# Two-level rail traverser with weighing tray

**Who and why**
- For workshops that move bins between parallel tracks along one aisle.
- A long lower cart runs broadside on floor rails. A smaller cart on its deck carries and weighs the load, then drives onto the chosen station track.
- We build about 20 a year, each for a single customer. Track sizes may change with the next order.

**Load and duty**
- 1,000 kg, tested at 1,200 kg.
- Bins of 700 x 900 mm; rim at least 90 mm high, its top at most 950 mm above the floor-rail heads.
- Both carts: up to 20 m/min.
- 40 trips a shift, each 10 m along a station track and back. Nothing may trail across the station floor. Any charging waits until night.
- Weight shown to the operator within 5 kg.

**Fits**
- Floor rails: 15 kg/m, heads 43 mm wide, 1,776 mm between centres.
- Station rails: 45 x 25 mm bar, 576 mm between centres, on one side of the aisle. Their ends can be dressed and their height packed, up to 320 mm above the floor-rail heads.
- Within 2,350 x 1,050 mm overall, supply cable aside; 1,000 kg empty, for customers' hoists.
- Supply: 380 V three-phase by a 28 mm trailing cable, which may snag with a 500 N pull.

**Safety and surroundings**
- A stop on either cart stops both. Brakes hold when power fails.
- The lower cart moves only with the upper one parked. Neither travels with a load placed so that it could tip.
- Electrics to IEC 60204-1.
- Dry, dusty hall, 5 to 40 °C; debris up to 20 mm above the floor-rail heads.

**Price**
- EUR 20,000 ex works.

**Our shop**
- We machine, weld, paint and wire. Local firms forge, cast, laser-cut, fold, mould, plate, grind and heat-treat; drives and controls come from dealers.

# The design

**Where a tonne ends up**

The heaviest case is the 1,200 kg test. Bins are never set down exactly, so I allow their centre of gravity 100 mm from the tray's middle. I estimate the upper cart with its tray at 435 kg. When it stands at the open end of the deck, one lower wheel takes about (1,200 x 0.67 x 0.92 + 190 + 110) kg x 9.81 = 10 kN. Each wheel has two bearings, so each takes about 5 kN. Sealed 6208 bearings, rated at about 18 kN static, suit that and the dust.

The station rails fix the upper gauge at 576 mm. I put the lower axles under the deck rails, also 576 apart, and an 80 x 60 x 5 tube under each rail. With the test load 100 mm off both sideways and toward the driven axle, 10 kN runs along one rail and bends it by up to 3.9 kN m near mid-span. The tube's section modulus is about 21,900 mm³, so alone it would see 178 MPa. S235 yields at 235 MPa, and the skirt, deck and rail share the load; fatigue at the welds has still to be worked out.

For weighing I compare one central cell with four at the corners. A central cell needs a stiff cross frame, which costs height, and it can't tell where the bin stands. Four 1 t shear-beam cells can. They stand above the axles, 275 mm from the centreline against 288 for the wheels, so the load hardly bends the top plate. Hardened rocker pins let the tray settle without side force. An M16 stud at each cell limits sideways play to 1 mm, and two nuts limit lift and overload.

The tray is 783 x 1,007 mm inside. I leave out any lift: the stations can be packed to the deck, and a lift would spend height and money.

**A cart that is wider than it is long**

The lower cart has a 1,776 mm gauge on a 576 mm wheelbase. Rolling resistance at 2% of 1,800 kg is about 350 N. Pushed at one rail only, the flanges would have to resist 350 x 888 / 576 = 540 N, more than the push itself. Even an 800 mm wheelbase, about the most that the width limit allows, leaves 390 N. So one reducer turns both wheels of an axle, through a 35 mm floating shaft 1,196 mm long. At the drive's 400 N m peak the plain shaft sees 16T/πd³ = 48 MPa.

A 0.75 kW motor at 1,400 rpm gives 5.1 N m. Through 44:1 at 95% that is about 210 N m, or 2,100 N at the 200 mm treads, and 20 m/min. The upper cart uses the same reducer with a 0.4 kW, 24 V motor: 105 N m and 1,050 N.

A cable reel for the upper cart would lay cable on the station floor, so it carries two 12 V, 33 Ah batteries. Forty trips of 20 m take 40 minutes. At the motor's rated 21 A that is 14 Ah, and 1.3 A of controls over eight hours adds 10 Ah.

**One wheel set, eight times**

The price pushes me to one wheel set for both carts. That makes 160 wheels and 320 housings a year, enough to repay sand-casting patterns. The wheels are 42CrMo4, turned, then hardened to HB 350. The housings are ductile iron, with face and bearing seats cut in one set-up. The C45 shafts are turned and ground; the driven ones are longer, to take a coupling.

Machining a whole welded frame would need a large mill for every order. Instead I face the small seat plates loose, weld them in a jig, and drill them through one drill jig. Shim packs of 0.3 to 3.5 mm correct the height. The frames are laser-cut plate and sawn bar and tube, so a new gauge needs new cutting files but no dies. Control boxes are folded sheet.

**Crossing onto the station**

Two inductive sensors find a flag at each station. I mount them near the open end, because the cart can skew: the floor-rail heads have 4.5 mm of play each side in the 52 mm grooves, so the skew is up to 9 in 576. Over the 240 mm from sensor to rail end that is about 4 mm. With 3 mm for stopping, the rails may be 7 mm out of line, and the wheels have only 3.5 mm of play on the 45 mm deck rails. So each open rail end tapers by 6 mm a side over 50 mm, to a 33 mm nose. The flange tips reach it first and are 56 mm apart, so it leads in a wheel up to 11 mm off. The station rails need the same taper.

A 40 mm square pin stands 66 mm above the deck and bars the way out. Its actuator lowers it 50 mm, 14 mm below the passing dog, and only while docked. A plain latch on the cart would need the operator to remember it. The lower cart runs only with the pin up and a sensor seeing the upper cart parked.

At the closed end a sensor cuts the drive 105 mm before the stops. The loaded cart carries ½ x 1,435 x 0.333² = 80 J, and its brake gives 2.5 x 44 / 0.1 = 1,100 N, so it needs 73 mm plus reaction time. If the brake fails, two polyurethane buffers take the 80 J in 31 mm, 2 mm short of the chocks. The 1,200 kg test load brings 91 J, so it needs larger buffers or a lower speed.

**Wiring, building, servicing**

The supply cable is gripped by its own bracket before it enters a steel pan under the deck. The pan opens upward through a hatch. Leads pass the plates in grommets, and hoops keep them off the couplings. The carts talk by radio, and a lost link stops both. The weight goes by radio to a handset, which is supplied loose, like the charger. Motors, cells, radios and relays are bought.

Each frame is welded upside down, and the deck is then turned to take its rails. After painting, covers and switches go on, then the gear motor and the wheel sets, from below, and last the floating shaft. The frames are turned over, the weigh modules and tray go on, and the upper cart is set on its rails. Later a wheel set drops out after four screws and, on a driven axle, its coupling bolts. With the end plate off, the batteries slide out as a drawer. The parked upper cart hides the hatch. If the lower cart is dead, a key switch lets the upper one creep clear while the handset's button is held.

**Against the brief**

- Load: to be tested with 1,200 kg. By calculation the deck tubes hold it at the worst rail position, 178 against 235 MPa.
- Bin and rim: met. The rim is 110 mm above the floor (least 90) and its top 840 mm above the rail heads (most 950). Sixteen screw heads stand 5.5 mm up, so a bin may rest on them.
- Speed: met by the lower cart, 20 m/min. The upper motor's 1,500 rpm would give 21.4, so its controller must be set to 1,400.
- Trips: about 24 of 33 Ah, nothing trailing; to be tested with aged batteries.
- Weighing within 5 kg: to be tested at calibration.
- Rails: both gauges met; station rail tops at 287 mm, of 320 allowed.
- Size: met, 2,098 x 949 mm over lugs and lamps, of 2,350 x 1,050.
- Mass: estimated at 770 to 880 kg; to be weighed.
- Supply cable: drawn for 380 V and 28 mm. Pull met at the bracket, 500 N x 85 mm over 841 mm³ = 51 MPa, of S235's 235; the gland's grip is to be tested.
- Stops, brakes and parking interlock: provided; to be tested. The lower brake, and with an empty tray the upper one too, can exceed the wheels' grip, so an emergency stop may slide them; I must work out how far, and set the brakes to suit.
- Tipping: to be tested. Travel is blocked when the cells over one axle carry under a fifth of the whole, which for 1 t is 105 mm toward the driven end. Sideways offsets, which count when the lower cart brakes, aren't watched yet; the transmitter must compare those pairs too. This doesn't protect a cart at rest: I estimate that 1 t set down 310 mm off would tip it. The driven axle sits inward to make room for the control box. This stays open: the axle must move out, or the buyer must say how loads are kept nearer the middle. For now the plate at each end of the upper cart has two feet, 16 mm above the rails and 4 mm above the rail chocks. At the driven end they land after a lean of 3°. From there 1,000 x (d - 493) = 435 x (493 + 36) gives 720 mm before the cart goes over, less about 50 for the lean, and the tray ends at 503. With 1,200 kg at the tray's very end one foot takes about 6 kN, which bends the 203 mm deep plate to 14 MPa; the shock of landing is to be tested. The idle wheels are then 30 mm up, with their 12 mm flanges off the rails, so the operator must see them back in place before the cart moves. Beyond 500 mm of travel toward the end stops the feet hang past the rails, so no load may be set down there. Both rules hang on the operator alone, and need sensors that aren't drawn yet.
- IEC 60204-1: to be inspected.
- Dust and temperature: sealed bearings and an IP55 inverter; to be tested, above all at the upper control box, whose lid is screwed down only at its ends. The box's corners are welded shut, and the lid closes on a foam strip, which four spacers let it squeeze by 1 mm. I allow 0.2 N/mm for the foam's push. Over the 572 mm between screws that would bow the bare sheet off the strip, so two 25 x 5 mm bars along its long edges hold the bow to 0.3 mm.
- Debris: met, wheels and supply cable aside. The wheels need rail sweepers, which the model lacks. The lowest switch roller clears the rail heads by 26 mm, the lowered pin by 23.
- Price: not costed; parts and hours must be priced against EUR 20,000 before release. The shared wheel set and reducer, the loose-machined seats and the fixed tray serve it.

The first loaded crossings with a skewed cart need watching, since the deck rails then also point slightly off the station's line.

design.py (build123d, millimetres) builds the pieces and their assembly, and ends with product, the parts list, where each made piece names the folder of its shop programs. Its other words: bodies: what moves as one, the first standing still; joins: how the copies of a body hold; joints: a tree, each at 0 in the pose drawn; after: joints that move first; lifts_off: kept on by its weight, or free to be pulled out; stops: copies that meet at the end of a range; couples: gears, screws, belts and cables; followers: pushed along until they touch; rolls: how it runs on the floor; cables: drawn only; order: each copy with the way it comes from, and how far; show: about six seconds of the product at work; along: threaded on before the wire is fixed; carries: the load of its use; yearly: how many are made in a year; spec: the ratings, loads, sizes and flows of such a product; drives: what moves each axis; tools: tool points with their payload; unit: two parts of one bought reducer or screw. Part 1 of 4:

FILE: design.py
"""Two-level rail traverser, 1 t: a lower cart that travels along x, an upper cart that travels along y on its deck, and a tray on four load cells."""

import math

from build123d import *


# ---------------------------------------------------------------- sizes
T2, T3, T5, T6, T8, T10, T13, T16 = 1.9, 2.66, 4.76, 6.35, 7.94, 9.53, 12.7, 15.88  # stock sheet and plate
CLEAR = {4: 4.5, 5: 5.5, 6: 6.6, 8: 9, 10: 11, 12: 13.5, 16: 16.5}  # clearance holes
PITCH = {3: 0.5, 4: 0.7, 5: 0.8, 6: 1, 8: 1.25, 10: 1.5, 12: 1.75, 16: 2}
TAP_RUNOUT, DRILL_POINT = 2, 0.6  # pitches drilled past a thread; the point's length over the drill's radius

# Wheel set, the same on both carts: z runs outward from the middle of the rail, y points up
TREAD_D = 200
FLANGE_D = 224
WHEEL_W, GROOVE_W = 82, 52
WHEEL_IN, WHEEL_OUT = -WHEEL_W / 2, WHEEL_W / 2
FLANGE_LEAN, FLANGE_TIP_R, FLANGE_ROOT_R = 2, 3, 3
HUB_D, RIM_D, WEB_T, WEB_DRAFT, WEB_R = 70, 168, 20, 4, 6
WHEEL_BORE, WHEEL_PRESS = 44, 0.07
WHEEL_KEY = (12, 8, 56)  # DIN 6885 A
COUPLING_KEY = (10, 8, 40)  # DIN 6885 A
KEY_SEAT, KEY_WAY = 5, 3.3  # depth in the shaft and in the hub
BEARING_BORE, BEARING_D, BEARING_W, BALL_D, BALL_PCD = 40, 80, 18, 12, 60  # 6208
JOURNAL_D = 40.01  # k6
COLLAR_D, COLLAR_W = 50, 14
SPACER_BORE, SPACER_CHAMFER = 40.2, 0.5
SHAFT_CLIP_D, SHAFT_CLIP_T, SHAFT_GROOVE_W = 37.5, 1.75, 1.85  # DIN 471 40
BORE_CLIP_D, BORE_CLIP_T, BORE_GROOVE_W = 83.5, 2.5, 2.65  # DIN 472 80
OUTER_SEAT, INNER_SEAT = WHEEL_OUT + COLLAR_W, WHEEL_IN - COLLAR_W
SHAFT_NOSE, SEAL_LAND = 6, 16  # journal beyond the bearing
SHAFT_OUT = OUTER_SEAT + BEARING_W + SHAFT_NOSE
IDLE_END = INNER_SEAT - BEARING_W - SHAFT_NOSE
SEAL_END = INNER_SEAT - BEARING_W - SEAL_LAND
LEAD_IN = 1
CENTRE_HOLE_D, CENTRE_HOLE_DEPTH = 6, 5.2
SHAFT_GROOVES = (INNER_SEAT - BEARING_W - SHAFT_GROOVE_W, OUTER_SEAT + BEARING_W)
COUPLING_KEY_AT = 24  # from the shaft's end

# Bearing housing
HOUSING_W, HOUSING_R, HOUSING_H, HOUSING_DRAFT, FOOT_STOCK, FACE_STOCK = 40, 52, 60, 1, 3, 2
FOOT_L, FOOT_T, FOOT_R, FOOT_BOLT_X, SPOT_D, SPOT_T = 172, 19, 4, 70, 22, 17
BEARING_DEPTH = 8  # from the housing's face to the bearing
SEAL_D, SEAL_W, SEAL_PRESS = 68, 7, 0.3
DOWEL_D, DOWEL_L, DOWEL_HOLE, DOWEL_PRESS, DOWEL_SLIP = 8, 24, 12, 0.03, 8.1
SHIM_T = T2  # a pack of one or two leaves, 0.3 to 3.5, brings each housing and reducer to its axle's height within 0.05
FLOAT = 1  # the outer bearing locates the shaft; the inner one has no bore circlip and stands this far off its shoulder
OUTER_HOUSING, INNER_HOUSING = OUTER_SEAT - BEARING_DEPTH, INNER_SEAT + BEARING_DEPTH - FLOAT

# Drive line, the same on both carts: x runs away from the motor, z along the axle
DRIVE_D, DRIVE_SLIP, DRIVE_CHAMFER = 35, 0.05, 0.4
RATIO = 44
REDUCER_H, REDUCER_R, REDUCER_W, REDUCER_FOOT_T = 80, 60, 100, 14
REDUCER_FOOT, REDUCER_BOLTS = (160, 170), (124, 136)
REDUCER_DOWELS, DRIVE_PLATE, DRIVE_PLATE_T = [(62, 52), (-62, -52)], (148, 170), 12.6
REDUCER_SHAFT = 110  # to each end of the output shaft
MOTOR_FACE, MOTOR_RISE = 185, 48
B5_D, B5_T, B5_SPIGOT, B5_PCD, B5_HOLE, B5_SHAFT = 200, 12, 130, 165, 12, 19  # IEC 80 B5 flange
AC_FRAME_L, DC_FRAME_L, FRAME_D, TERMINAL_AT, TERMINAL_OUT = 195, 165, 124, 63, 112
BRAKE_D, BRAKE_DISC_T, BRAKE_PLATE_T, BRAKE_MAGNET_T = 102, 7, 7, 32
INVERTER, INVERTER_AT, INVERTER_PLUG = (80, 120, 160), 20, 20  # it stands on the AC motor's terminal box
COUPLING_GAP, COUPLING_L, COUPLING_HUB_D, SET_SCREW_AT = 4, 45, 56, 33
COUPLING_TEETH, COUPLING_PCD, SLEEVE_D, SLEEVE_L, SLEEVE_LIP = 22, 66, 82, 27, 6
COUPLING_FLANGE, COUPLING_FLANGE_T, COUPLING_BOLT_PCD, SEAL_CORD = 118, 10, 100, 2.5

# Frames
BEAM_W, BEAM_H, BEAM_WALL, BEAM_R = 80, 60, 5, 10
AXLE_Z = FLANGE_D / 2
BEAM_RISE = REDUCER_H + SHIM_T + DRIVE_PLATE_T
UNDER = BEAM_RISE + BEAM_H  # from an axle up to the underside of its top plate
HEM = 40  # from an axle down to the edge of the skirt
OVERHANG = 6
DECK_W, DECK_L, DECK_R = 875, 2000, 10
DECK_Z = AXLE_Z + UNDER + T8
SKIRT_X, END_Y = DECK_W / 2 - OVERHANG, DECK_L / 2 - OVERHANG
INSIDE_W = 2 * (SKIRT_X - T6)
RAIL_X, RAIL_W, RAIL_H = 288, 45, 25  # the lower axles lie under the deck rails; the noses of the mating rails reach over the lugs, to a gap of 10
RAIL_LEAD, RAIL_LEAD_L = 6, 50  # each side of a rail tapers at the open end, and leads the wheel flanges in
CHOCK_L, CHOCK_H, CHOCK_RAMP = 60, 12, 60
TOP_W, TOP_L = 800, 1010
UPPER_AXLE_Z = DECK_Z + RAIL_H + TREAD_D / 2
TOP_Z = UPPER_AXLE_Z + UNDER + T8
SIDE_X, BUFFER_Y = TOP_W / 2 - OVERHANG, TOP_L / 2 - OVERHANG
INSIDE_L = 2 * (BUFFER_Y - T6)
BUFFER_HEM, BUFFER_R = 49, 15
TIP_FOOT_W, TIP_FOOT_DROP = 50, TREAD_D / 2 - CHOCK_H - 4  # the buffer plates' feet pass 4 above the chocks, and catch a cart that tips
DRIVEN_Y, IDLE_Y = 205, -345
PLATE_OUT, PLATE_IN = SIDE_X - RAIL_X, 95  # from the rail to the outside of the outer plate, and to the inner plate
TRACK_Y = END_Y - PLATE_OUT  # half the floor gauge
STUB_END = REDUCER_SHAFT + COUPLING_GAP - RAIL_X
LOWER_DRIVE_Y = TRACK_Y - RAIL_X
DRIVE_SHAFT_L = 2 * LOWER_DRIVE_Y - COUPLING_GAP
LONG_BEAM_L, CROSS_BEAM_L = 2 * (TRACK_Y - PLATE_IN - T8), 2 * (RAIL_X - PLATE_IN - T8)
SEAT_L, WINDOW_L, WINDOW_GAP, NOTCH_W, NOTCH_R = 240, 202, 4, 130, 10
LAND_W, LAND_Y, JIG_PITCH = 50, 65, 40  # the seats are faced as loose plates, and bolted to a jig for welding
CROSS_Y, SHAFT_NOTCH, RIB_Y, RIB_H, RIB_TOE = 300, 50, 480, 130, 25
LIGHT_H, LIGHT_RISE, LIGHT_R = 100, 45, 25  # lightening holes
CROSS_LIGHTS, WHEEL_LIGHTS, INNER_LIGHTS = [(-140, 180), (165, 130)], [(-70, 80), (70, 80)], [(0, 200)]  # place and length
HANGER_W, HANGER_L, HANGER_TAP = 25, 32, 18
BUFFER_LUG, BUFFER_HANGER_IN, BUFFER_HANGER_DROP = (24, 35), 22.5, 30  # each buffer plate hangs on two screws from below
HOOP_ROD, HOOP_W, HOOP_H, HOOP_R, HOOP_X, HOOP_Y, LOWER_HOOP_Y = 8, 72, 32, 12, 133, 25, 100
COVER_D, COVER_FLAT, COVER_HOLE, COVER_PCD, COVER_TAP, ACCESS_D = 160, 36, 40, 96, 8, 46
PLUG_D = 46
LUG_L, LUG_R, LUG_EYE, LUG_OUT, LUG_TOE, LUG_WRAP = 120, 27, 20, 28, 10, 117
LOWER_LUG_X, UPPER_LUG_Y, LOWER_LUG_DROP, UPPER_LUG_DROP = 385, 455, 0, 8

# Travel of the upper cart, its stops and its sensors; heights are taken from the deck
NEAR_TRAVEL, FAR_TRAVEL, SHOW_TRAVEL = 650, 675, 500  # to the open ends of the rails, and to the end stops, which leave the buffers 33 before the chocks
DROP_TRAVEL = 60  # to the raised drop pin
DOG_W, DOG_T, DOG_L, DOG_HEM = 50, 25, 168, 30
BUMPER_D, BUMPER_L, END_BUFFER_L, BUMPER_STUD = 50, 40, 80, 20
FAR_DOG_X, FAR_DOG_Y = CROSS_BEAM_L / 2 + T8 + DOG_W / 2, IDLE_Y - SEAT_L / 2  # y is the face that carries the buffer
LANE_X, NEAR_DOG_Y = CROSS_BEAM_L / 2 - DOG_W / 2, 285  # the drop pin's lane on +x, and the flag's on -x
STOP_W, STOP_L, STOP_H = 40, 60, 66
STOP_Y = FAR_DOG_Y + END_BUFFER_L + FAR_TRAVEL
DROP_W, DROP_R, DROP_L, DROP_STROKE = 40, 2, 255, 50
DROP_Y = NEAR_DOG_Y - BUMPER_L - DROP_TRAVEL - DROP_W / 2
GUIDE_W, GUIDE_WALL, GUIDE_R, GUIDE_L, GUIDE_TOP, GUIDE_GAP = 50, 4, 8, 110, 14, 0.2
STAY_L = RAIL_X - BEAM_W / 2 - LANE_X - GUIDE_W / 2
ACTUATOR_L, EYE_R, EYE_BORE, BUSH_D, EYE_W, ACTUATOR_LEAD = 155, 10, 8.2, 15, 25, (56, 72.5)  # each eye has a swivel bush, which its screw clamps
BUSH_W = EYE_W + GUIDE_W - DROP_W
SENSOR_D, SENSOR_CAP, SENSOR_L, SENSOR_PLUG, SENSOR_NUT, SENSOR_HOLE = 18, 10, 66, 14, 4, 18.5  # IEC 60947-5-2, M18
SENSOR_GAP, SENSOR_REACH, SENSOR_OUT, SENSOR_BRACKET = 8, 52, 25, (40, 42)
FLAG_W, FLAG_H, FLAG_FROM, FLAG_L = 40, 25, 120, 280
PARK_FLAG_L, PARK_FLAG_T, PARK_SENSOR_Y = 70, 10, 330  # the flag lengthens the near dog's sole; the two are over the sensor from -50 to 45
SLOW_SENSOR_Y, END_SENSOR_Y = 295, -450  # they are over the flag from 105 to -175, and from 570 on
DOCK_SENSOR_X, DOCK_SENSOR_RISE = 145, -10  # from the lower axle

# Lamps, buttons and switches; heights are taken from the axle
LAMP_D, LAMP_BASE, LAMP_H, LAMP_STUD, LAMP_RISE = 74, 12, 43, 20, 110
LENS_THREAD, LENS_GRIP = 64, 5
BUTTON_HOLE, BUTTON_REACH = 22.5, 34  # IEC 60947-5-1, 22 mm
STOPS = [(-111, 112), (111, 112)]
BUTTONS = [(-168, 112), (168, 112)]
PILOTS = [(-111, 67), (111, 67)]
SELECTORS = [(-111, 22), (111, 22)]
UPPER_STOP = (360, 112)  # on the upper cart's button side, where a hand can strike it
KEY_SWITCH, ISOLATOR, ISOLATOR_BODY = (-350, 430), (-350, 10), (56, 50, 60)  # on the top plate, at its edge
SPINDLE_W, SPINDLE_L, HANDLE_SEAT = 8, 30, 38  # the isolator's square spindle, and the seat of its handle's screw
LOWER_AERIAL, UPPER_AERIAL, AERIAL_STUD = (-40, 150), (-110, 100), 18  # on the deck and on the top plate
SWITCH_W, SWITCH_L, SWITCH_T, SWITCH_HOLES = 28, 64, 17, (21, 56)  # 8108 pattern
SWITCH_PIVOT, BOOT_L, BOOT_OUT, LEAD_RISE = 42, 18, 13, 67
LOWER_SWITCH_RISE, UPPER_SWITCH_RISE, UPPER_SWITCH_Y = 3, -5, -154
LOWER_LEVER, UPPER_LEVER, LEVER_OUT, ROLLER_D = 26, 54, 40, 18
CAM_H, CAM_TOP, CAM_L, CAM_X, CAM_Y = 22, 3, 95, 388, -168
PARK, PARK_REACH = CAM_Y - UPPER_SWITCH_Y, 11  # the levers trail, so the upper cart stands this far past the cams' middle, whichever way it came
SMALL_GROMMET, LARGE_GROMMET = 12, 25  # holes
BATTERY_LEAD = (-455, 124)  # through the inner plates

# Sheet boxes: length, width, depth
BATTERY, BATTERY_GAP, POST_X, POST_Y, POST_H = (130, 195, 155), 2, 40, -60, 8
FOAM_L, FOAM_T, FOAM_GAP = 230, 6, 4
LID_FOAM_W, LID_FOAM_T, LID_FOAM_GAP, LID_SPACER_D = 10, 3, 2, 10  # the upper box's lid squeezes its foam down to the spacers
LID_BAR_L, LID_BAR_H, LID_BAR_Y = 520, 25, 77.5
LOWER_BOX, UPPER_BOX, BUTTON_BOX, BATTERY_BOX = (360, 280, 130), (540, 185, 123), (400, 150, 58), (270, 203, T2 + BATTERY[2] + FOAM_GAP)
BOX_FLANGE, BOX_SCREW_OUT, CORNER_GAP, LID_R = 28, 16, 0.3, 5
LOWER_BOX_Y, UPPER_BOX_Y, BATTERY_Y, BUTTON_BOX_RISE = -90, 330, -380, 70
HATCH, HATCH_R, HATCH_LID, HATCH_SCREWS, GASKET_T, GASKET_GAP = (340, 260), 10, (410, 330), (386, 306), 2, 1.7
UPPER_LID_Y, BUTTON_STUD_Y = (-65, 65), (-50, 5)
LOWER_ROWS, UPPER_ROW, LOWER_RAIL_L, UPPER_RAIL_L, RAIL_SCREW_IN = (62, -62), 9, 336, 530, 8
GLAND_Z, SUPPLY_X, SUPPLY_HOLE = 45, -140, 40.5  # from the lower box's back, and along its wall
GLAND_XS = [-84 + 34 * k for k in range(8)]
LANE_XS = GLAND_XS[2:5]  # the leads that pass a cross member
LOWER_GLANDS = [(1, x) for x in GLAND_XS] + [(-1, x) for x in LANE_XS]  # wall and place
BRACKET_W, BRACKET_H, BRACKET_Y = 80, 125, 125
BOX_EARTH, LID_EARTH = (-95, 8), (-110, 40)
EARTH_RING_T, EARTH_REACH, STUD_COLLAR, CLAMP_END_W = 1, 22, 1, 5
GUTTER_Y, RISER_Y = 72, 280  # the upper box's rows of glands and screws, from its middle; where two leads rise through the top plate
UPPER_GLANDS = [(side * x, -GUTTER_Y) for side in (1, -1) for x in (35, 70, 105, 140, 250)] + [(-105, GUTTER_Y)]
POWER_D, CORE_D, POWER_X, POWER_ROW, POWER_HOLE = 14, 5.5, 215, -66, 25.5  # H07RN-F 2 x 6 mm2 in M25 glands
POWER_ENTRIES = [(side * POWER_X, POWER_ROW) for side in (1, -1)]  # to the motor, and from the battery
RUNNER_X = (CROSS_BEAM_L - HANGER_W) / 2
UPPER_HANGERS = [(side * x, y) for x, y in ((RUNNER_X, -GUTTER_Y), (RUNNER_X + T8 + HANGER_W, GUTTER_Y)) for side in (1, -1)]
BUTTON_GLAND = (-165, -22)
BUTTON_RAIL_L, BUTTON_ROW, CLINCH_HOLE = 120, -8, 6.4
DRAWER_HEM, DRAWER_FLANGE, DRAWER_EAR, RUNNER_L = 42, 47, 35, 180  # the battery box is a drawer; its hem is taken from the deck
CLAMP_W, CLAMP_Y, LINK_W, LINK_T, LUG_REACH = 30, 48, 20, 3.04, 36
SOCKET, SOCKET_X, SOCKET_HOLES, PLUG_L, LEAD_PLUG = (48, 36, 16), -57, 19, 33, (18, 36)
LEAD_TAILS = [((-60, 540, 385), (-20, 580, 320)), ((-445, -440, 400), (-460, -500, 420))]  # last bend and end of the charging lead and of the service lead

DIN_W, DIN_H, DIN_FOOT = 35, 7.5, 25  # EN 60715 top hat rail
SUPPLY_D, WIRE_Z = 28, 40
LOWER_UNITS = {  # place along the rail, row, and width, height and depth
    "Supply terminals": (SUPPLY_X, 0, (40, 50, 48)), "Lower terminals": (35, 0, (250, 50, 48)),
    "Main breaker": (-133, 1, (54, 82, 72)), "Main contactor": (-83, 1, (45, 78, 84)), "Radio receiver": (-44, 1, (30, 90, 70)),
    "Interlock relays": (27, 1, (108, 90, 58)), "Safety relay": (94, 1, (22, 98, 110)), "Power supply": (135, 1, (40, 125, 114))}
UPPER_UNITS = {
    "Safety relay": (-245, 0, (22, 98, 110)), "Battery breaker": (-210, 0, (36, 82, 72)), "Battery guard": (-181, 0, (18, 90, 66)), "Shuttle relays": (-134, 0, (72, 90, 58)),
    "Radio receiver": (-80, 0, (30, 90, 70)), "Power terminals": (-32, 0, (62, 58, 48)), "Weighing transmitter": (13, 0, (24, 100, 90)), "DC contactor": (48, 0, (44, 78, 84)),
    "DC controller": (101, 0, (60, 110, 100)), "Upper terminals": (194, 0, (122, 50, 56))}
BUTTON_TERMINALS = (100, 42, 30)

# Weigh modules and tray: x runs outward from the load point
LOAD_X = 275
BASE_L, BASE_W, BASE_T, BASE_OUT = 285, 120, 20, 72
BASE_SINK = (20, 13)  # counterbore
BASE_SCREWS = [(x, y) for x in (-58, 54) for y in (-42, 42)]
CELL_L, CELL_W, CELL_H, CELL_NOSE, CELL_SCREWS = 203, 37, 43, 25, (-159, -95.5)  # SB pattern
SPACER_L, SPACER_W, SPACER_T = 100, 40, 12
PIN_D, PIN_L, PIN_CROWN, CUP_D, CELL_CUP, STOOL_CUP = 20, 42, 30, 20.5, 15, 8
PIN_HEAD, PIN_NECK, PIN_WAIST = 4, 8, 16  # the waist clears the rims of both cups
PAD_D, PAD_T, PAD_CHAMFER = 20.4, 4, 0.5
STUD_X, STUD_D, STUD_L, STUD_HOLE, STOP_PLAY = 53, 16, 140, 18, 1  # the stud is the bumper: it meets its hole after 1, before a pin binds
BASE_EARTH, STOOL_EARTH = (-110, 42), (30, 28)
STOOL_L, STOOL_W, STOOL_T, POST_W, POST_WALL, POST_R, POST_L = 112, 80, 20, 60, 4, 8, 44
HEAD_L, HEAD_W, HEAD_R, HEAD_VENT = 224, 196, 12, 34
HEAD_BAYS = ((35, 104), (56, 112))  # how near each pair of bays comes to the middle, and its width
TRAY_SCREWS = (196, 168)
TRAY_W, TRAY_L, TRAY_H, TRAY_RIM = 796, 1020, 200, 110
CELL_Z = BASE_T + SPACER_T
STOOL_Z = CELL_Z + CELL_H - CELL_CUP + PIN_L - STOOL_CUP
FLOOR_Z = TOP_Z + STOOL_Z + STOOL_T + POST_L + T13 + T10
SUM_BOX, SUM_Y, SUM_SCREW_Y, SUM_LEAD_X, CELL_STUB = (140, 90, 40), -70, 55, 35, 14

UP = Vector(0, 0, 1)
BASED = (Align.CENTER, Align.CENTER, Align.MIN)
HUNG = (Align.CENTER, Align.CENTER, Align.MAX)


def grid(pitch):
    """The four corners of a centred rectangle."""
    return [(a * pitch[0] / 2, b * pitch[1] / 2) for a in (-1, 1) for b in (-1, 1)]


def ring(d, angles):
    """Points on a pitch circle."""
    return [(d / 2 * math.cos(math.radians(a)), d / 2 * math.sin(math.radians(a))) for a in angles]


def shifted(points, x, y):
    return [(a + x, b + y) for a, b in points]


COVER_SCREWS = ring(COVER_PCD, (90, 210, 330))
SEAT_HOUSINGS = (OUTER_HOUSING + HOUSING_W / 2, INNER_HOUSING - HOUSING_W / 2)
SEAT_SCREWS = [(x, y) for y in SEAT_HOUSINGS for x in (-FOOT_BOLT_X, FOOT_BOLT_X)]
SEAT_DOWELS = [(0, y) for y in SEAT_HOUSINGS]
LOWER_SWITCH_SCREWS = shifted(grid(SWITCH_HOLES), 0, LOWER_SWITCH_RISE)
UPPER_SWITCH_SCREWS = shifted(grid(SWITCH_HOLES), UPPER_SWITCH_Y, UPPER_SWITCH_RISE)
SUM_SCREWS = [(0, SUM_Y - SUM_SCREW_Y), (0, SUM_Y + SUM_SCREW_Y)]
MODULES = [(side, y) for side in (1, -1) for y in (IDLE_Y, DRIVEN_Y)]
LOWER_LEAD_RISE, UPPER_LEAD_RISE = LOWER_SWITCH_RISE + LEAD_RISE, UPPER_SWITCH_RISE + LEAD_RISE
GLAND_RISE = UNDER - LOWER_BOX[2] + GLAND_Z
SEAT_JIG_HOLES = grid(((SEAT_L + WINDOW_L) / 2, JIG_PITCH))
COUPLING_BOLTS = ring(COUPLING_BOLT_PCD, (45, 135, 225, 315))
HATCH_HOLES = [(a * HATCH_SCREWS[0] / 2, b * HATCH_SCREWS[1] / 2) for a in (-1, 0, 1) for b in (-1, 0, 1) if a or b]
PARK_SENSOR = (LANE_X, PARK_SENSOR_Y)
RISERS = [(x, RISER_Y) for x, _ in UPPER_GLANDS[:10:5]]
SOCKET_SCREWS = [(SOCKET_X, side * SOCKET_HOLES / 2) for side in (-1, 1)]
DRAWER_SCREWS = [(side * RUNNER_X, BATTERY_BOX[2] - T2 - HANGER_W / 2) for side in (1, -1)]
BATTERY_X = (BATTERY[0] + BATTERY_GAP) / 2
PIN_DOME = PIN_CROWN - math.sqrt(PIN_CROWN**2 - (PIN_D / 2) ** 2)


def flange_points(size, ys):
    """Screw places on both flanges of a sheet box."""
    return [(side * (size[0] / 2 + BOX_SCREW_OUT), y) for side in (-1, 1) for y in ys]


def rail_screws(length, rows):
    return [(side * (length / 2 - RAIL_SCREW_IN), y) for y in rows for side in (-1, 1)]


# ---------------------------------------------------------------- lower frame
def make_deck_plate():
    with BuildPart() as part:
        with BuildSketch():
            RectangleRounded(DECK_W, DECK_L, DECK_R)
            with Locations((0, LOWER_BOX_Y)):  # the hatch and the holes lie under the parked upper cart
                RectangleRounded(*HATCH, HATCH_R, mode=Mode.SUBTRACT)
            with Locations((LANE_X, DROP_Y)):
                RectangleRounded(GUIDE_W + 2 * GUIDE_GAP, GUIDE_W + 2 * GUIDE_GAP, GUIDE_R + GUIDE_GAP, mode=Mode.SUBTRACT)
        extrude(amount=T8)
        with Locations(*shifted(HATCH_HOLES, 0, LOWER_BOX_Y)):
            Hole(6 / 2)
        with Locations(PARK_SENSOR):
            Hole(SENSOR_HOLE / 2)
        with Locations(LOWER_AERIAL):
            Hole(CLEAR[16] / 2)
    return part.part


def wall_blank(length, hem=HEM):
    """An upright plate under a top plate; y = 0 is the height of the axles."""
    with BuildSketch() as blank:
        with Locations((0, -hem)):
            Rectangle(length, hem + UNDER, align=(Align.CENTER, Align.MIN))
    return blank.sketch


def make_skirt(buttons=()):
    with BuildPart() as part:
        extrude(wall_blank(2 * END_Y), amount=T6)
        with Locations((0, LAMP_RISE)):
            Hole(CLEAR[16] / 2)
        for place in buttons:
            with Locations(place):
                Hole(BUTTON_HOLE / 2)
    return part.part


def make_button_skirt():
    return make_skirt(STOPS + BUTTONS + PILOTS + SELECTORS)


def outer_plate(length, axles, switch_screws, lead, buttons=()):
    """The plate outside two wheels, with their covers and a limit switch."""
    with BuildPart() as part:
        extrude(wall_blank(length), amount=T8)
        with Locations(*[(x, 0) for x in axles]):
            Hole(ACCESS_D / 2)
            with Locations(*COVER_SCREWS):
                Hole(CLEAR[6] / 2)
        with Locations(*switch_screws):
            Hole(4 / 2)
        with Locations(lead):
            Hole(SMALL_GROMMET / 2)
        for place in buttons:
            with Locations(place):
                Hole(BUTTON_HOLE / 2)
    return part.part


def lightening(holes):
    with BuildSketch() as windows:
        for x, length in holes:
            with Locations((x, LIGHT_RISE)):
                RectangleRounded(length, LIGHT_H, LIGHT_R)
    return windows.sketch


def inner_plate(start, end, axles, lights, holes, slots=()):
    """The plate inside two wheels, notched so that their shafts drop out."""
    blank = Pos((start + end) / 2, 0) * wall_blank(end - start)
    with BuildPart() as part:
        extrude(blank, amount=T8)
        with BuildSketch():
            with Locations(*[(x, 0) for x in axles]):
                RectangleRounded(NOTCH_W, 2 * HOUSING_H, NOTCH_R)
            for x in slots:
                with Locations((x, -HEM)):
                    SlotCenterToCenter(2 * HEM, SHAFT_NOTCH, rotation=90)
        extrude(amount=T8, mode=Mode.SUBTRACT)
        extrude(lightening(lights), amount=T8, mode=Mode.SUBTRACT)
        for x, y, d in holes:
            with Locations((x, y)):
                Hole(d / 2)
    return part.part


def make_end_plate():
    return outer_plate(INSIDE_W, (-RAIL_X, RAIL_X), LOWER_SWITCH_SCREWS, (0, LOWER_LEAD_RISE))


def make_wheel_plate():
    return inner_plate(-INSIDE_W / 2, INSIDE_W / 2, (-RAIL_X, RAIL_X), WHEEL_LIGHTS, [(0, LOWER_LEAD_RISE, SMALL_GROMMET)])


def make_cross_member():
    with BuildPart() as part:
        extrude(wall_blank(INSIDE_W), amount=T8)
        with BuildSketch():
            with Locations((-RAIL_X, UNDER), (RAIL_X, UNDER)):
                Rectangle(BEAM_W + 1, 2 * BEAM_H)
            with Locations((RAIL_X, -HEM)):
                SlotCenterToCenter(2 * HEM, SHAFT_NOTCH, rotation=90)
        extrude(amount=T8, mode=Mode.SUBTRACT)
        extrude(lightening(CROSS_LIGHTS), amount=T8, mode=Mode.SUBTRACT)
        with Locations(*[(x, GLAND_RISE) for x in LANE_XS]):
            Hole(LARGE_GROMMET / 2)
    return part.part


def make_cable_bracket():
    with BuildPart() as part:
        with BuildSketch():
            with Locations((0, UNDER)):
                Rectangle(BRACKET_W, BRACKET_H, align=(Align.CENTER, Align.MAX))
        extrude(amount=T8)
        fillet(part.edges().filter_by(Axis.Z).group_by(Axis.Y)[0], LIGHT_R)
        with Locations((0, GLAND_RISE)):
            Hole(SUPPLY_HOLE / 2)
    return part.part


def make_rib():
    span = INSIDE_W / 2 - RAIL_X - BEAM_W / 2
    with BuildPart() as part:
        with BuildSketch():
            Polygon((0, 0), (0, -BEAM_H), (span - RIB_TOE, -RIB_H), (span, -RIB_H), (span, 0), align=None)
        extrude(amount=T8)
    return part.part


def box_tube(width, height, wall, radius, length):
    with BuildPart() as part:
        with BuildSketch():
            RectangleRounded(width, height, radius)
            RectangleRounded(width - 2 * wall, height - 2 * wall, radius - wall, mode=Mode.SUBTRACT)
        extrude(amount=length / 2, both=True)
    return part.part


def make_long_beam():
    return box_tube(BEAM_W, BEAM_H, BEAM_WALL, BEAM_R, LONG_BEAM_L)


def make_deck_rail():
    with BuildPart() as part:
        with BuildSketch(Plane.XZ):
            Rectangle(RAIL_W, RAIL_H, align=(Align.CENTER, Align.MIN))
        extrude(amount=DECK_L / 2, both=True)
        with BuildSketch():
            Polygon((RAIL_W / 2 - RAIL_LEAD, -DECK_L / 2), (RAIL_W / 2, -DECK_L / 2), (RAIL_W / 2, RAIL_LEAD_L - DECK_L / 2), align=None)
            mirror(about=Plane.YZ)
        extrude(amount=RAIL_H, dir=(0, 0, 1), mode=Mode.SUBTRACT)
    return part.part


def make_rail_chock():
    ramp = CHOCK_H * math.tan(math.radians(CHOCK_RAMP))
    with BuildPart() as part:
        with BuildSketch(Plane.YZ):
            Polygon((-CHOCK_L, 0), (0, 0), (0, CHOCK_H), (ramp - CHOCK_L, CHOCK_H), align=None)
        extrude(amount=RAIL_W / 2, both=True)
    return part.part


def make_park_cam():
    with BuildPart() as part:
        with BuildSketch(Plane.YZ):
            Trapezoid(CAM_TOP + 2 * CAM_H, CAM_H, 45, align=(Align.CENTER, Align.MIN))
        extrude(amount=CAM_L / 2, both=True)
    return part.part


def make_cable_hoop():
    with BuildPart() as part:
        with BuildLine(Plane.XZ) as path:
            FilletPolyline((-HOOP_W / 2, 0), (-HOOP_W / 2, -HOOP_H), (HOOP_W / 2, -HOOP_H), (HOOP_W / 2, 0), radius=HOOP_R)
        with BuildSketch():
            with Locations((-HOOP_W / 2, 0)):
                Circle(HOOP_ROD / 2)
        sweep(path=path.line)
    return part.part


def make_lifting_lug():
    with BuildPart() as part:
        with BuildSketch():
            with BuildLine():
                brow = Polyline((LUG_TOE, -LUG_L), (0, -LUG_L), (0, 0), (LUG_OUT, 0))
                nose = CenterArc((LUG_OUT, -LUG_R), LUG_R, 90, -LUG_WRAP)
                Line(nose @ 1, brow @ 0)
            make_face()
        extrude(amount=T10)
        with Locations((LUG_OUT, -LUG_R)):
            Hole(LUG_EYE / 2)
    return part.part


def seat_blank():
    with BuildPart() as part:
        with BuildSketch():
            with Locations((0, -PLATE_IN)):
                Rectangle(SEAT_L, PLATE_IN + PLATE_OUT - T8, align=(Align.CENTER, Align.MIN))
            RectangleRounded(WINDOW_L, WHEEL_W + 2 * WINDOW_GAP, 6, mode=Mode.SUBTRACT)
        extrude(amount=T16)
        with Locations(*SEAT_JIG_HOLES):
            Hole(CLEAR[6] / 2)
    return part.part


def make_seat_plate():
    blank = seat_blank()
    with BuildPart() as part:
        add(blank)
        with BuildSketch(Plane.XY.offset(T13)):
            with Locations((0, LAND_Y), (0, -LAND_Y)):
                Rectangle(SEAT_L, LAND_W)
        extrude(amount=T16 - T13, mode=Mode.SUBTRACT)
        with Locations(*SEAT_SCREWS):
            Hole(12 / 2)
        with Locations(*[(x, y, T13) for x, y in SEAT_DOWELS]):
            CounterSinkHole(DOWEL_SLIP / 2, DOWEL_SLIP / 2 + LEAD_IN, counter_sink_angle=90)
    return part.part


def drive_blank(thickness):
    with BuildPart() as part:
        with BuildSketch():
            RectangleRounded(*DRIVE_PLATE, 10)
        extrude(amount=thickness)
    return part.part


def make_drive_plate():
    blank = drive_blank(DRIVE_PLATE_T)
    with BuildPart() as part:
        add(blank)
        with Locations(*grid(REDUCER_BOLTS)):
            Hole(10 / 2)
        with Locations(*REDUCER_DOWELS):
            Hole((DOWEL_D - DOWEL_PRESS) / 2)
    return part.part


def make_seat_shim():
    with BuildPart() as part:
        with BuildSketch():
            RectangleRounded(FOOT_L, HOUSING_W, FOOT_R)
        extrude(amount=SHIM_T)
        with Locations((-FOOT_BOLT_X, 0), (FOOT_BOLT_X, 0)):
            Hole(CLEAR[12] / 2)
        Hole(CLEAR[DOWEL_D] / 2)
    return part.part


def make_reducer_shim():
    blank = drive_blank(SHIM_T)
    with BuildPart() as part:
        add(blank)
        with Locations(*grid(REDUCER_BOLTS)):
            Hole(CLEAR[10] / 2)
        with Locations(*REDUCER_DOWELS):
            Hole(CLEAR[DOWEL_D] / 2)
    return part.part


def blind_tap(size, depth):
    """A tapped hole from z = 0 upward, with its drilled end and point."""
    core, drilled = (size - PITCH[size]) / 2, depth + TAP_RUNOUT * PITCH[size]
    with BuildPart() as hole:
        with BuildSketch(Plane.XZ):
            Polygon((0, 0), (size / 2, 0), (size / 2, depth), (core, depth), (core, drilled), (0, drilled + DRILL_POINT * core), align=None)
        revolve(axis=Axis.Z)
    return hole.part


def tapped_bar(length):
    tapped = blind_tap(8, HANGER_TAP)
    with BuildPart() as part:
        with BuildSketch():
            Rectangle(HANGER_W, HANGER_W)
        extrude(amount=length)
        add(tapped, mode=Mode.SUBTRACT)
    return part.part


def make_hanger_block():
    return tapped_bar(HANGER_L)


def make_axle_cover():
    tapped = blind_tap(6, COVER_TAP)
    with BuildPart() as part:
        with BuildSketch():
            Circle(COVER_D / 2)
            with Locations((0, -COVER_FLAT)):
                Rectangle(COVER_D, COVER_D, align=(Align.CENTER, Align.MAX), mode=Mode.SUBTRACT)
        extrude(amount=T13)
        Hole(COVER_HOLE / 2)
        with Locations(*COVER_SCREWS):  # screwed from inside
            add(tapped, mode=Mode.SUBTRACT)
    return part.part


# ---------------------------------------------------------------- upper frame
def make_top_plate():
    with BuildPart() as part:
        with BuildSketch():
            RectangleRounded(TOP_W, TOP_L, DECK_R)
        extrude(amount=T8)
        with Locations(*[(side * (LOAD_X + a), y + b) for side, y in MODULES for a, b in BASE_SCREWS]):
            Hole(CLEAR[12] / 2)
        with Locations(*SUM_SCREWS):
            Hole(5 / 2)
        with Locations(*RISERS):
            Hole(SMALL_GROMMET / 2)
        with Locations(KEY_SWITCH, ISOLATOR):
            Hole(BUTTON_HOLE / 2)
        with Locations(UPPER_AERIAL):
            Hole(CLEAR[16] / 2)
    return part.part


def make_side_plate(buttons=()):
    return outer_plate(INSIDE_L, (IDLE_Y, DRIVEN_Y), UPPER_SWITCH_SCREWS, (UPPER_SWITCH_Y, UPPER_LEAD_RISE), buttons)


def make_button_side_plate():
    return make_side_plate([UPPER_STOP])


def make_inner_plate():
    """The driven shaft has a narrow slot: the leg behind it carries the drop pin's dog."""
    return inner_plate(-INSIDE_L / 2, UPPER_BOX_Y, [IDLE_Y], INNER_LIGHTS, [(UPPER_SWITCH_Y, UPPER_LEAD_RISE, SMALL_GROMMET), (*BATTERY_LEAD, LARGE_GROMMET)], slots=[DRIVEN_Y])


def make_buffer_plate():
    with BuildPart() as part:
        extrude(wall_blank(2 * SIDE_X, BUFFER_HEM), amount=T6)
        fillet(part.edges().filter_by(Axis.Z).group_by(Axis.Y)[0], BUFFER_R)
        with BuildSketch():  # feet over the rails
            with Locations((-RAIL_X, -TIP_FOOT_DROP), (RAIL_X, -TIP_FOOT_DROP)):
                Rectangle(TIP_FOOT_W, TIP_FOOT_DROP, align=(Align.CENTER, Align.MIN))
        extrude(amount=T6)
        with Locations((0, LAMP_RISE)):
            Hole(CLEAR[16] / 2)
    return part.part


def make_buffer_lug():
    with BuildPart() as part:
        with BuildSketch():
            with Locations((0, -BUFFER_HANGER_IN)):
                Rectangle(*BUFFER_LUG, align=(Align.CENTER, Align.MIN))
        extrude(amount=T8)
        Hole(CLEAR[8] / 2)
    return part.part


def make_cross_beam():
    tube = box_tube(BEAM_W, BEAM_H, BEAM_WALL, BEAM_R, CROSS_BEAM_L)
    with BuildPart() as part:
        add(tube)
        with Locations(*[Plane((-BEAM_W / 2, y, z), z_dir=(-1, 0, 0)) for z, y in SOCKET_SCREWS]):
            Hole(3 / 2, depth=BEAM_WALL)
    return part.part


def make_drawer_runner():
    return tapped_bar(RUNNER_L)


# ---------------------------------------------------------------- stops and sensors of the upper cart
def make_stop_dog():
    """The origin is the middle of the bumper's seat."""
    with BuildPart() as part:
        with BuildSketch():
            with Locations((0, -BUMPER_D / 2)):
                Rectangle(DOG_W, DOG_L, align=(Align.CENTER, Align.MIN))
        extrude(amount=-DOG_T)
        Hole(10 / 2)
    return part.part


def make_park_flag():
    with BuildPart() as part:
        with BuildSketch():
            Rectangle(DOG_W, PARK_FLAG_T, align=(Align.CENTER, Align.MIN))
        extrude(amount=-PARK_FLAG_L)
    return part.part


def make_end_stop():
    with BuildPart() as part:
        with BuildSketch():
            Rectangle(STOP_W, STOP_L)
        extrude(amount=STOP_H)
    return part.part


def make_drop_pin():
    with BuildPart() as part:
        with BuildSketch():
            RectangleRounded(DROP_W, DROP_W, DROP_R)
        extrude(amount=-DROP_L)
    return part.part


def make_pin_guide():
    return box_tube(GUIDE_W, GUIDE_W, GUIDE_WALL, GUIDE_R, GUIDE_L)


def make_guide_stay():
    return box_tube(GUIDE_W, GUIDE_W, GUIDE_WALL, GUIDE_R, STAY_L)


def make_deck_flag():
    with BuildPart() as part:
        with BuildSketch():
            Rectangle(FLAG_W, FLAG_H)
        extrude(amount=FLAG_L / 2, both=True)
    return part.part


def make_sensor_bracket():
    with BuildPart() as part:
        with BuildSketch():
            with Locations((0, -SENSOR_OUT)):
                Rectangle(*SENSOR_BRACKET, align=(Align.CENTER, Align.MIN))
        extrude(amount=T6)
        fillet(part.edges().filter_by(Axis.Z).group_by(Axis.Y)[-1], LID_R)
        Hole(SENSOR_HOLE / 2)
    return part.part


# ---------------------------------------------------------------- wheel set and drive shaft
def wheel_recess():
    """Half the section of the hollows on both sides of the web."""
    hub, rim, floor, beyond = HUB_D / 2, RIM_D / 2, WEB_T / 2, WHEEL_W - WEB_T / 2
    with BuildSketch(Plane.XZ) as section:
        Polygon((hub - WEB_DRAFT, beyond), (hub + WEB_DRAFT, floor), (rim - WEB_DRAFT, floor), (rim + WEB_DRAFT, beyond), align=None)
        fillet(section.vertices(), WEB_R)
        mirror(about=Plane.XZ)
    return section.sketch


def make_wheel():
    tip, tread, root = FLANGE_D / 2, TREAD_D / 2, GROOVE_W / 2
    with BuildPart() as part:
        with BuildSketch(Plane.XZ) as section:
            Polygon((WHEEL_BORE / 2, WHEEL_IN), (tip, WHEEL_IN), (tip, -root - FLANGE_LEAN), (tread, -root), (tread, root), (tip, root + FLANGE_LEAN), (tip, WHEEL_OUT), (WHEEL_BORE / 2, WHEEL_OUT), align=None)
            fillet(section.vertices().group_by(Axis.X)[1], FLANGE_ROOT_R)
            fillet(section.vertices().group_by(Axis.X)[-1], FLANGE_TIP_R)
        revolve(axis=Axis.Z)
        revolve(wheel_recess(), axis=Axis.Z, mode=Mode.SUBTRACT)
        chamfer([e for e in part.edges().filter_by(GeomType.CIRCLE) if abs(e.radius - WHEEL_BORE / 2) < 0.01], LEAD_IN)
        with BuildSketch():
            Rectangle(WHEEL_KEY[0], WHEEL_BORE / 2 + KEY_WAY, align=(Align.CENTER, Align.MIN))
        extrude(amount=WHEEL_W, both=True, mode=Mode.SUBTRACT)
    return part.part


def shaft_steps(driven):
    """Diameter, from and to of each step of a wheel shaft, from its inner end."""
    inner = [(DRIVE_D - DRIVE_SLIP, STUB_END, SEAL_END), (JOURNAL_D, SEAL_END, INNER_SEAT)] if driven else [(JOURNAL_D, IDLE_END, INNER_SEAT)]
    return inner + [(COLLAR_D, INNER_SEAT, WHEEL_IN), (WHEEL_BORE + WHEEL_PRESS, WHEEL_IN, WHEEL_OUT - 1), (JOURNAL_D, WHEEL_OUT - 1, SHAFT_OUT)]


def key_seat(key, shaft_d, at):
    """The outline of a key, on the floor of its seat."""
    with BuildSketch(Plane((0, shaft_d / 2 - KEY_SEAT, at), (0, 0, 1), (0, 1, 0))) as seat:
        SlotOverall(key[2], key[0])
    return seat.sketch


def wheel_shaft(driven):
    steps = shaft_steps(driven)
    with BuildPart() as part:
        for d, start, end in steps:
            with Locations((0, 0, start)):
                Cylinder(d / 2, end - start, align=BASED)
        circles = part.edges().filter_by(GeomType.CIRCLE)
        leads = [(d, start) for d, start, _ in steps[:-3]] + [(d, end) for d, _, end in steps[-2:]]
        chamfer([e for e in circles for d, z in leads if abs(e.radius - d / 2) + abs(e.arc_center.Z - z) < 0.01], LEAD_IN)
        for z in SHAFT_GROOVES:
            with BuildSketch(Plane.XY.offset(z)):
                Circle(COLLAR_D / 2)
                Circle(SHAFT_CLIP_D / 2, mode=Mode.SUBTRACT)
            extrude(amount=SHAFT_GROOVE_W, mode=Mode.SUBTRACT)
        with Locations(Plane.XY.offset(SHAFT_OUT), Plane((0, 0, steps[0][1]), z_dir=(0, 0, -1))):
            Cone(0, CENTRE_HOLE_D / 2, CENTRE_HOLE_DEPTH, align=HUNG, mode=Mode.SUBTRACT)
        extrude(key_seat(WHEEL_KEY, WHEEL_BORE, 0), amount=WHEEL_KEY[1], mode=Mode.SUBTRACT)
        if driven:
            extrude(key_seat(COUPLING_KEY, DRIVE_D, STUB_END + COUPLING_KEY_AT), amount=COUPLING_KEY[1], mode=Mode.SUBTRACT)
    return part.part


def make_stub_shaft():
    return wheel_shaft(True)


def make_idle_shaft():
    return wheel_shaft(False)


def make_wheel_spacer():
    with BuildPart() as part:
        with BuildSketch():
            Circle(COLLAR_D / 2)
            Circle(SPACER_BORE / 2, mode=Mode.SUBTRACT)
        extrude(amount=COLLAR_W)
        chamfer(part.edges().filter_by(GeomType.CIRCLE), SPACER_CHAMFER)
    return part.part


def housing_blank(foot_stock=0, face_stock=0):
    """The housing's outside, drafted both ways from its middle."""
    with BuildPart() as part:
        with BuildSketch(Plane.XY.offset(HOUSING_W / 2)) as outline:
            Circle(HOUSING_R)
            Rectangle(2 * HOUSING_R, HOUSING_H, align=(Align.CENTER, Align.MIN))
            with Locations((0, HOUSING_H - FOOT_T)):
                Rectangle(FOOT_L, FOOT_T + foot_stock, align=(Align.CENTER, Align.MIN))
            fillet(outline.vertices().filter_by_position(Axis.Y, HOUSING_H - FOOT_T - 1, HOUSING_H - FOOT_T + 1), FOOT_R)
        extrude(amount=HOUSING_W / 2, taper=HOUSING_DRAFT)
        extrude(outline.sketch, amount=-HOUSING_W / 2 - face_stock, taper=HOUSING_DRAFT)
    return part.part


def make_bearing_housing():
    blank, dowel_hole = housing_blank(FOOT_STOCK), Plane((0, HOUSING_H, HOUSING_W / 2), z_dir=(0, 1, 0))
    with BuildPart() as part:
        add(blank)
        split(bisect_by=dowel_hole, keep=Keep.BOTTOM)
        with BuildSketch(Plane.XZ):
            seat, groove, seal = BEARING_D / 2, BORE_CLIP_D / 2, SEAL_D / 2
            Polygon((0, 0), (seat + LEAD_IN, 0), (seat, LEAD_IN), (seat, BEARING_DEPTH - BORE_GROOVE_W), (groove, BEARING_DEPTH - BORE_GROOVE_W),
                    (groove, BEARING_DEPTH), (seat, BEARING_DEPTH), (seat, BEARING_DEPTH + BEARING_W), (seal, BEARING_DEPTH + BEARING_W),
                    (seal, HOUSING_W - LEAD_IN), (seal + LEAD_IN, HOUSING_W), (0, HOUSING_W), align=None)
        revolve(axis=Axis.Z, mode=Mode.SUBTRACT)
        with Locations(*[Plane((x, HOUSING_H - FOOT_T - 1, HOUSING_W / 2), z_dir=(0, -1, 0)) for x in (-FOOT_BOLT_X, FOOT_BOLT_X)]):
            CounterBoreHole(CLEAR[12] / 2, SPOT_D / 2, FOOT_T + 1 - SPOT_T)
        with Locations(dowel_hole):
            Cylinder((DOWEL_D - DOWEL_PRESS) / 2, DOWEL_HOLE, align=HUNG, mode=Mode.SUBTRACT)
    return part.part


def make_drive_shaft():
    with BuildPart() as part:
        with BuildSketch():
            Circle((DRIVE_D - DRIVE_SLIP) / 2)
        extrude(amount=DRIVE_SHAFT_L)
        chamfer(part.edges().filter_by(GeomType.CIRCLE), DRIVE_CHAMFER)
        for at in (COUPLING_KEY_AT, DRIVE_SHAFT_L - COUPLING_KEY_AT):
            extrude(key_seat(COUPLING_KEY, DRIVE_D, at), amount=COUPLING_KEY[1], mode=Mode.SUBTRACT)
    return part.part


# ---------------------------------------------------------------- sheet boxes
def bent_strip(points, t):
    """The section of a sheet that is bent square, with an inside radius of t, at each inner point of its middle line."""
    with BuildSketch() as section:
        with BuildLine():
            FilletPolyline(*points, radius=1.5 * t)
        trace(line_width=t)
    return section.sketch


def sheet_box(size, back_holes=(), flange_holes=(), wall_holes=(), flange=BOX_FLANGE, ear=0, t=T2, welded=False):
    """A pan with its back on z = 0 and a flange on each x wall, or none. Its x walls reach the corners if these are welded. An ear widens the top of the -y wall
    as far as the flanges, and the +y wall then ends below it. Holes are (x, y, d); those in a y wall (side, x, z, d)."""
    length, width, depth = size
    bend, half, corner = 2 * t, t / 2, 2 * (t + CORNER_GAP)
    x, y = length / 2 - half, width / 2 - half
    wall = [(x, half), (x, depth - half), (length / 2 + flange, depth - half)] if flange else [(x, half), (x, depth)]
    hat = bent_strip([(-a, b) for a, b in reversed(wall)] + wall, t)
    channel = bent_strip([(-y, depth), (-y, half), (y, half), (y, depth - ear)], t)
    with BuildPart() as part:
        extrude(Plane.XZ * hat, amount=width / 2 - bend, both=True)
        extrude(Plane.YZ * channel, amount=length / 2 - bend, both=True)
        for at, high in ((-y, depth), (y, depth - ear)):  # the y walls close the corners
            with Locations((0, at, bend)):
                Box(length - corner, t, high - bend, align=BASED)
        if welded or not flange:
            with Locations((-x, 0, bend), (x, 0, bend)):
                Box(t, width - corner, depth - bend * (2 if flange else 1), align=BASED)
        if ear:
            with Locations((0, -y, depth)):
                Box(length + 2 * flange, t, ear, align=HUNG)
        for a, b, d in (*back_holes, *flange_holes):
            with Locations((a, b)):
                Hole(d / 2)
        for side, a, z, d in wall_holes:
            with Locations(Plane((a, side * width / 2, z), z_dir=(0, side, 0))):
                Hole(d / 2, depth=t)
    return part.part


def sized(points, *rest):
    return [(*point, *rest) for point in points]


BOXES = {
    "lower": dict(size=LOWER_BOX, back_holes=sized(rail_screws(LOWER_RAIL_L, LOWER_ROWS), CLINCH_HOLE), flange=0, t=T3,
                  wall_holes=sized(LOWER_GLANDS, GLAND_Z, CLEAR[16]) + [(1, SUPPLY_X, GLAND_Z, SUPPLY_HOLE)]),
    "upper": dict(size=UPPER_BOX, welded=True, back_holes=sized(UPPER_HANGERS, CLEAR[8]) + sized(rail_screws(UPPER_RAIL_L, [UPPER_ROW]), CLINCH_HOLE) + sized(UPPER_GLANDS, CLEAR[16])
                  + sized(POWER_ENTRIES, POWER_HOLE),
                  flange_holes=sized(flange_points(UPPER_BOX, UPPER_LID_Y), CLINCH_HOLE)),
    "button": dict(size=BUTTON_BOX, back_holes=sized(rail_screws(BUTTON_RAIL_L, [BUTTON_ROW]), CLINCH_HOLE) + [(*BUTTON_GLAND, CLEAR[16])],
                   flange_holes=sized(flange_points(BUTTON_BOX, BUTTON_STUD_Y), CLEAR[8])),
    "battery": dict(size=BATTERY_BOX, flange=DRAWER_FLANGE, ear=DRAWER_EAR, flange_holes=sized(flange_points(BATTERY_BOX, [CLAMP_Y]), CLINCH_HOLE),
                    wall_holes=[(-1, x, z, CLEAR[8]) for x, z in DRAWER_SCREWS]),
}


def make_lower_control_box():
    """Its corners and its rim are welded shut under the deck's hatch."""
    return sheet_box(**BOXES["lower"])


def make_upper_control_box():
    """Its corners are welded shut, and dressed level with its rim."""
    return sheet_box(**BOXES["upper"])

def make_button_box():
    return sheet_box(**BOXES["button"])


def make_battery_box():
    return sheet_box(**BOXES["battery"])


def cover_plate(size, thickness, screws, opening=None):
    with BuildPart() as part:
        with BuildSketch():
            RectangleRounded(*size, LID_R)
            if opening:
                RectangleRounded(*opening, HATCH_R, mode=Mode.SUBTRACT)
        extrude(amount=thickness)
        with Locations(*screws):
            Hole(CLEAR[6] / 2)
    return part.part


def make_lower_box_lid():
    return cover_plate(HATCH_LID, T5, HATCH_HOLES)


def make_lid_gasket():
    return cover_plate(HATCH_LID, GASKET_T, HATCH_HOLES, HATCH)


def make_upper_box_lid():
    return cover_plate((UPPER_BOX[0] + 2 * BOX_FLANGE, UPPER_BOX[1]), T2, flange_points(UPPER_BOX, UPPER_LID_Y))


def make_battery_clamp():
    return cover_plate((BATTERY_BOX[0] + 2 * BOX_FLANGE, CLAMP_W), T5, flange_points(BATTERY_BOX, [0]))


def make_lid_bar():
    with BuildPart() as part:
        Box(LID_BAR_L, T5, LID_BAR_H, align=HUNG)
    return part.part


def make_battery_link():
    with BuildPart() as part:
        with BuildSketch():
            SlotCenterToCenter(2 * (BATTERY_X - POST_X), LINK_W)
        extrude(amount=LINK_T)
        with Locations((POST_X - BATTERY_X, 0), (BATTERY_X - POST_X, 0)):
            Hole(CLEAR[6] / 2)
    return part.part


# ---------------------------------------------------------------- weigh modules and tray
def make_base_plate():
    with BuildPart() as part:
        with BuildSketch():
            with Locations((BASE_OUT, 0)):
                Rectangle(BASE_L, BASE_W, align=(Align.MAX, Align.CENTER))
        extrude(amount=BASE_T)
        with Locations(*[(x, y, BASE_T) for x, y in BASE_SCREWS]):
            CounterBoreHole(CLEAR[12] / 2, BASE_SINK[0] / 2, BASE_SINK[1])
        with Locations(*[(x, 0) for x in CELL_SCREWS]):
            Hole(12 / 2)
        with Locations((STUD_X, 0)):
            Hole(STUD_D / 2)
        with Locations(BASE_EARTH):
            Hole(6 / 2)
    return part.part


def make_cell_spacer():
    with BuildPart() as part:
        with BuildSketch():
            with Locations((sum(CELL_SCREWS) / 2, 0)):
                Rectangle(SPACER_L, SPACER_W)
        extrude(amount=SPACER_T)
        with Locations(*[(x, 0) for x in CELL_SCREWS]):
            Hole(CLEAR[12] / 2)
    return part.part


def make_rocker_pin():
    head, waist = PIN_D / 2, PIN_WAIST / 2
    with BuildPart() as part:
        with BuildSketch(Plane.XZ):
            with BuildLine():
                RadiusArc((0, 0), (head, PIN_DOME), -PIN_CROWN)
                Polyline((head, PIN_DOME), (head, PIN_HEAD), (waist, PIN_NECK), (waist, PIN_L - PIN_NECK), (head, PIN_L - PIN_HEAD), (head, PIN_L - PIN_DOME))
                RadiusArc((head, PIN_L - PIN_DOME), (0, PIN_L), -PIN_CROWN)
                Line((0, PIN_L), (0, 0))
            make_face()
        revolve(axis=Axis.Z)
    return part.part


def make_thrust_pad():
    with BuildPart() as part:
        with BuildSketch():
            Circle(PAD_D / 2)
        extrude(amount=PAD_T)
        chamfer(part.edges().sort_by(Axis.Z)[-1], PAD_CHAMFER)
    return part.part


def make_stool_foot():
    with BuildPart() as part:
        with BuildSketch():
            with Locations((BASE_OUT, 0)):
                Rectangle(STOOL_L, STOOL_W, align=(Align.MAX, Align.CENTER))
        extrude(amount=STOOL_T)
        Cylinder(CUP_D / 2, STOOL_CUP + PAD_T, align=BASED, mode=Mode.SUBTRACT)
        with Locations((STUD_X, 0)):
            Hole(STUD_HOLE / 2)
        with Locations(STOOL_EARTH):
            Hole(6 / 2)
    return part.part


def make_stool_post():
    return box_tube(POST_W, POST_W, POST_WALL, POST_R, POST_L)


def make_stool_head():
    with BuildPart() as part:
        with BuildSketch():
            RectangleRounded(HEAD_L, HEAD_W, HEAD_R)
            for start, (near, width) in zip((0, 90), HEAD_BAYS):  # one of the bays lets a socket down to the lift-off nut
                with PolarLocations(near + HEAD_L / 2, 2, start):
                    SlotOverall(HEAD_L, width, mode=Mode.SUBTRACT)
        extrude(amount=T13)
        with Locations(*grid(TRAY_SCREWS)):
            Hole(10 / 2)
        Hole(HEAD_VENT / 2)
    return part.part


def make_tray_floor():
    with BuildPart() as part:
        with BuildSketch():
            Rectangle(TRAY_W - 2 * T6, TRAY_L - 2 * T6)
        extrude(amount=T10)
        with Locations(*[(side * LOAD_X, y) for side, y in MODULES]):
            with Locations(*grid(TRAY_SCREWS)):
                Hole(CLEAR[10] / 2)
    return part.part


def tray_wall(length):
    with BuildPart() as part:
        with BuildSketch():
            Rectangle(length, TRAY_H, align=(Align.CENTER, Align.MAX))
        extrude(amount=T6)
    return part.part


def make_tray_side():
    return tray_wall(TRAY_L - 2 * T6)


def make_tray_end():
    return tray_wall(TRAY_W)


# ---------------------------------------------------------------- bought: fasteners
def hexagon(across):
    with BuildSketch() as outline:
        RegularPolygon(across / 2, 6, major_radius=False)
    return outline.sketch


def make_cap_screw(size, length):
    """ISO 4762."""
    head, key = {3: (5.5, 2.5), 5: (8.5, 4), 6: (10, 5), 8: (13, 6), 10: (16, 8), 12: (18, 10)}[size]
    with BuildPart() as part:
        Cylinder(head / 2, size, align=BASED)
        chamfer(part.edges().sort_by(Axis.Z)[-1], size / 10)
        Cylinder(size / 2, length, align=HUNG)
        extrude(Plane.XY.offset(size) * hexagon(key), amount=-size / 2, mode=Mode.SUBTRACT)
    return part.part


def make_dome_screw(size, length, head, high, key):
    """ISO 7380 and ISO 7045."""
    with BuildPart() as part:
        with BuildSketch(Plane.XZ):
            with BuildLine():
                side = Polyline((0.7 * key, high), (0, high), (0, -length), (size / 2, -length), (size / 2, 0), (head / 2, 0), (head / 2, high / 5))
                RadiusArc(side @ 1, side @ 0, -head / 2)
            make_face()
        revolve(axis=Axis.Z)
        extrude(Plane.XY.offset(high) * hexagon(key), amount=-high / 2, mode=Mode.SUBTRACT)
    return part.part


def make_nut(size, across, high, flange=0):
    with BuildPart() as part:
        extrude(hexagon(across), amount=high)
        if flange:
            Cylinder(flange / 2, size / 5, align=BASED)
        Hole(size / 2)
    return part.part


def make_lock_nut():
    """ISO 7040 M8."""
    nut = make_nut(8, 13, 6.8)
    with BuildPart() as part:
        add(nut)
        Cylinder(12.2 / 2, 9.2, align=BASED)
        Hole(8 / 2)
    return part.part


def make_box_screw():
    """ISO 7380-2 M8x16."""
    dome = make_dome_screw(8, 16, 14, 4.4, 5)
    with BuildPart() as part:
        add(dome)
        Cylinder(17.8 / 2, 1.5, align=BASED)
    return part.part


def make_pin(d, length, align=BASED):
    with BuildPart() as part:
        Cylinder(d / 2, length, align=align)
        chamfer(part.edges().filter_by(GeomType.CIRCLE), 0.6)
    return part.part


def make_weld_stud(collar):
    """M6x14, on a collar."""
    return turned((0, 0), (collar / 2, 0), (collar / 2, STUD_COLLAR), (3, STUD_COLLAR), (3, 13.4), (2.4, 14), (0, 14))


def make_set_screw():
    with BuildPart() as part:
        Cylinder(8 / 2, 10, align=HUNG)
        chamfer(part.edges().sort_by(Axis.Z)[0], 0.6)
        extrude(hexagon(4), amount=-4, mode=Mode.SUBTRACT)
    return part.part


def turned(*points):
    """A bought round part, from its half section."""
    with BuildPart() as part:
        with BuildSketch(Plane.XZ):
            Polygon(*points, align=None)
        revolve(axis=Axis.Z)
    return part.part


def make_clinch_nut():
    return turned((2.5, -0.9), (CLINCH_HOLE / 2, -0.9), (CLINCH_HOLE / 2, 0), (4.35, 0), (4.35, 2), (2.5, 2))


def make_key(key):
    with BuildPart() as part:
        with BuildSketch(Plane.XZ):
            SlotOverall(key[2], key[0], rotation=90)
        extrude(amount=-key[1])
    return part.part


def make_circlip(inner, outer, thick, lug_d, gap):
    with BuildPart() as part:
        with BuildSketch():
            Circle(outer / 2)
            Circle(inner / 2, mode=Mode.SUBTRACT)
            eyes = ring(lug_d, (270 - gap, 270 + gap))
            with Locations(*eyes):
                Circle(3)
                Circle(1.25, mode=Mode.SUBTRACT)
            Rectangle(2 * eyes[1][0] - 5, outer, align=(Align.CENTER, Align.MAX), mode=Mode.SUBTRACT)
        extrude(amount=thick)
    return part.part
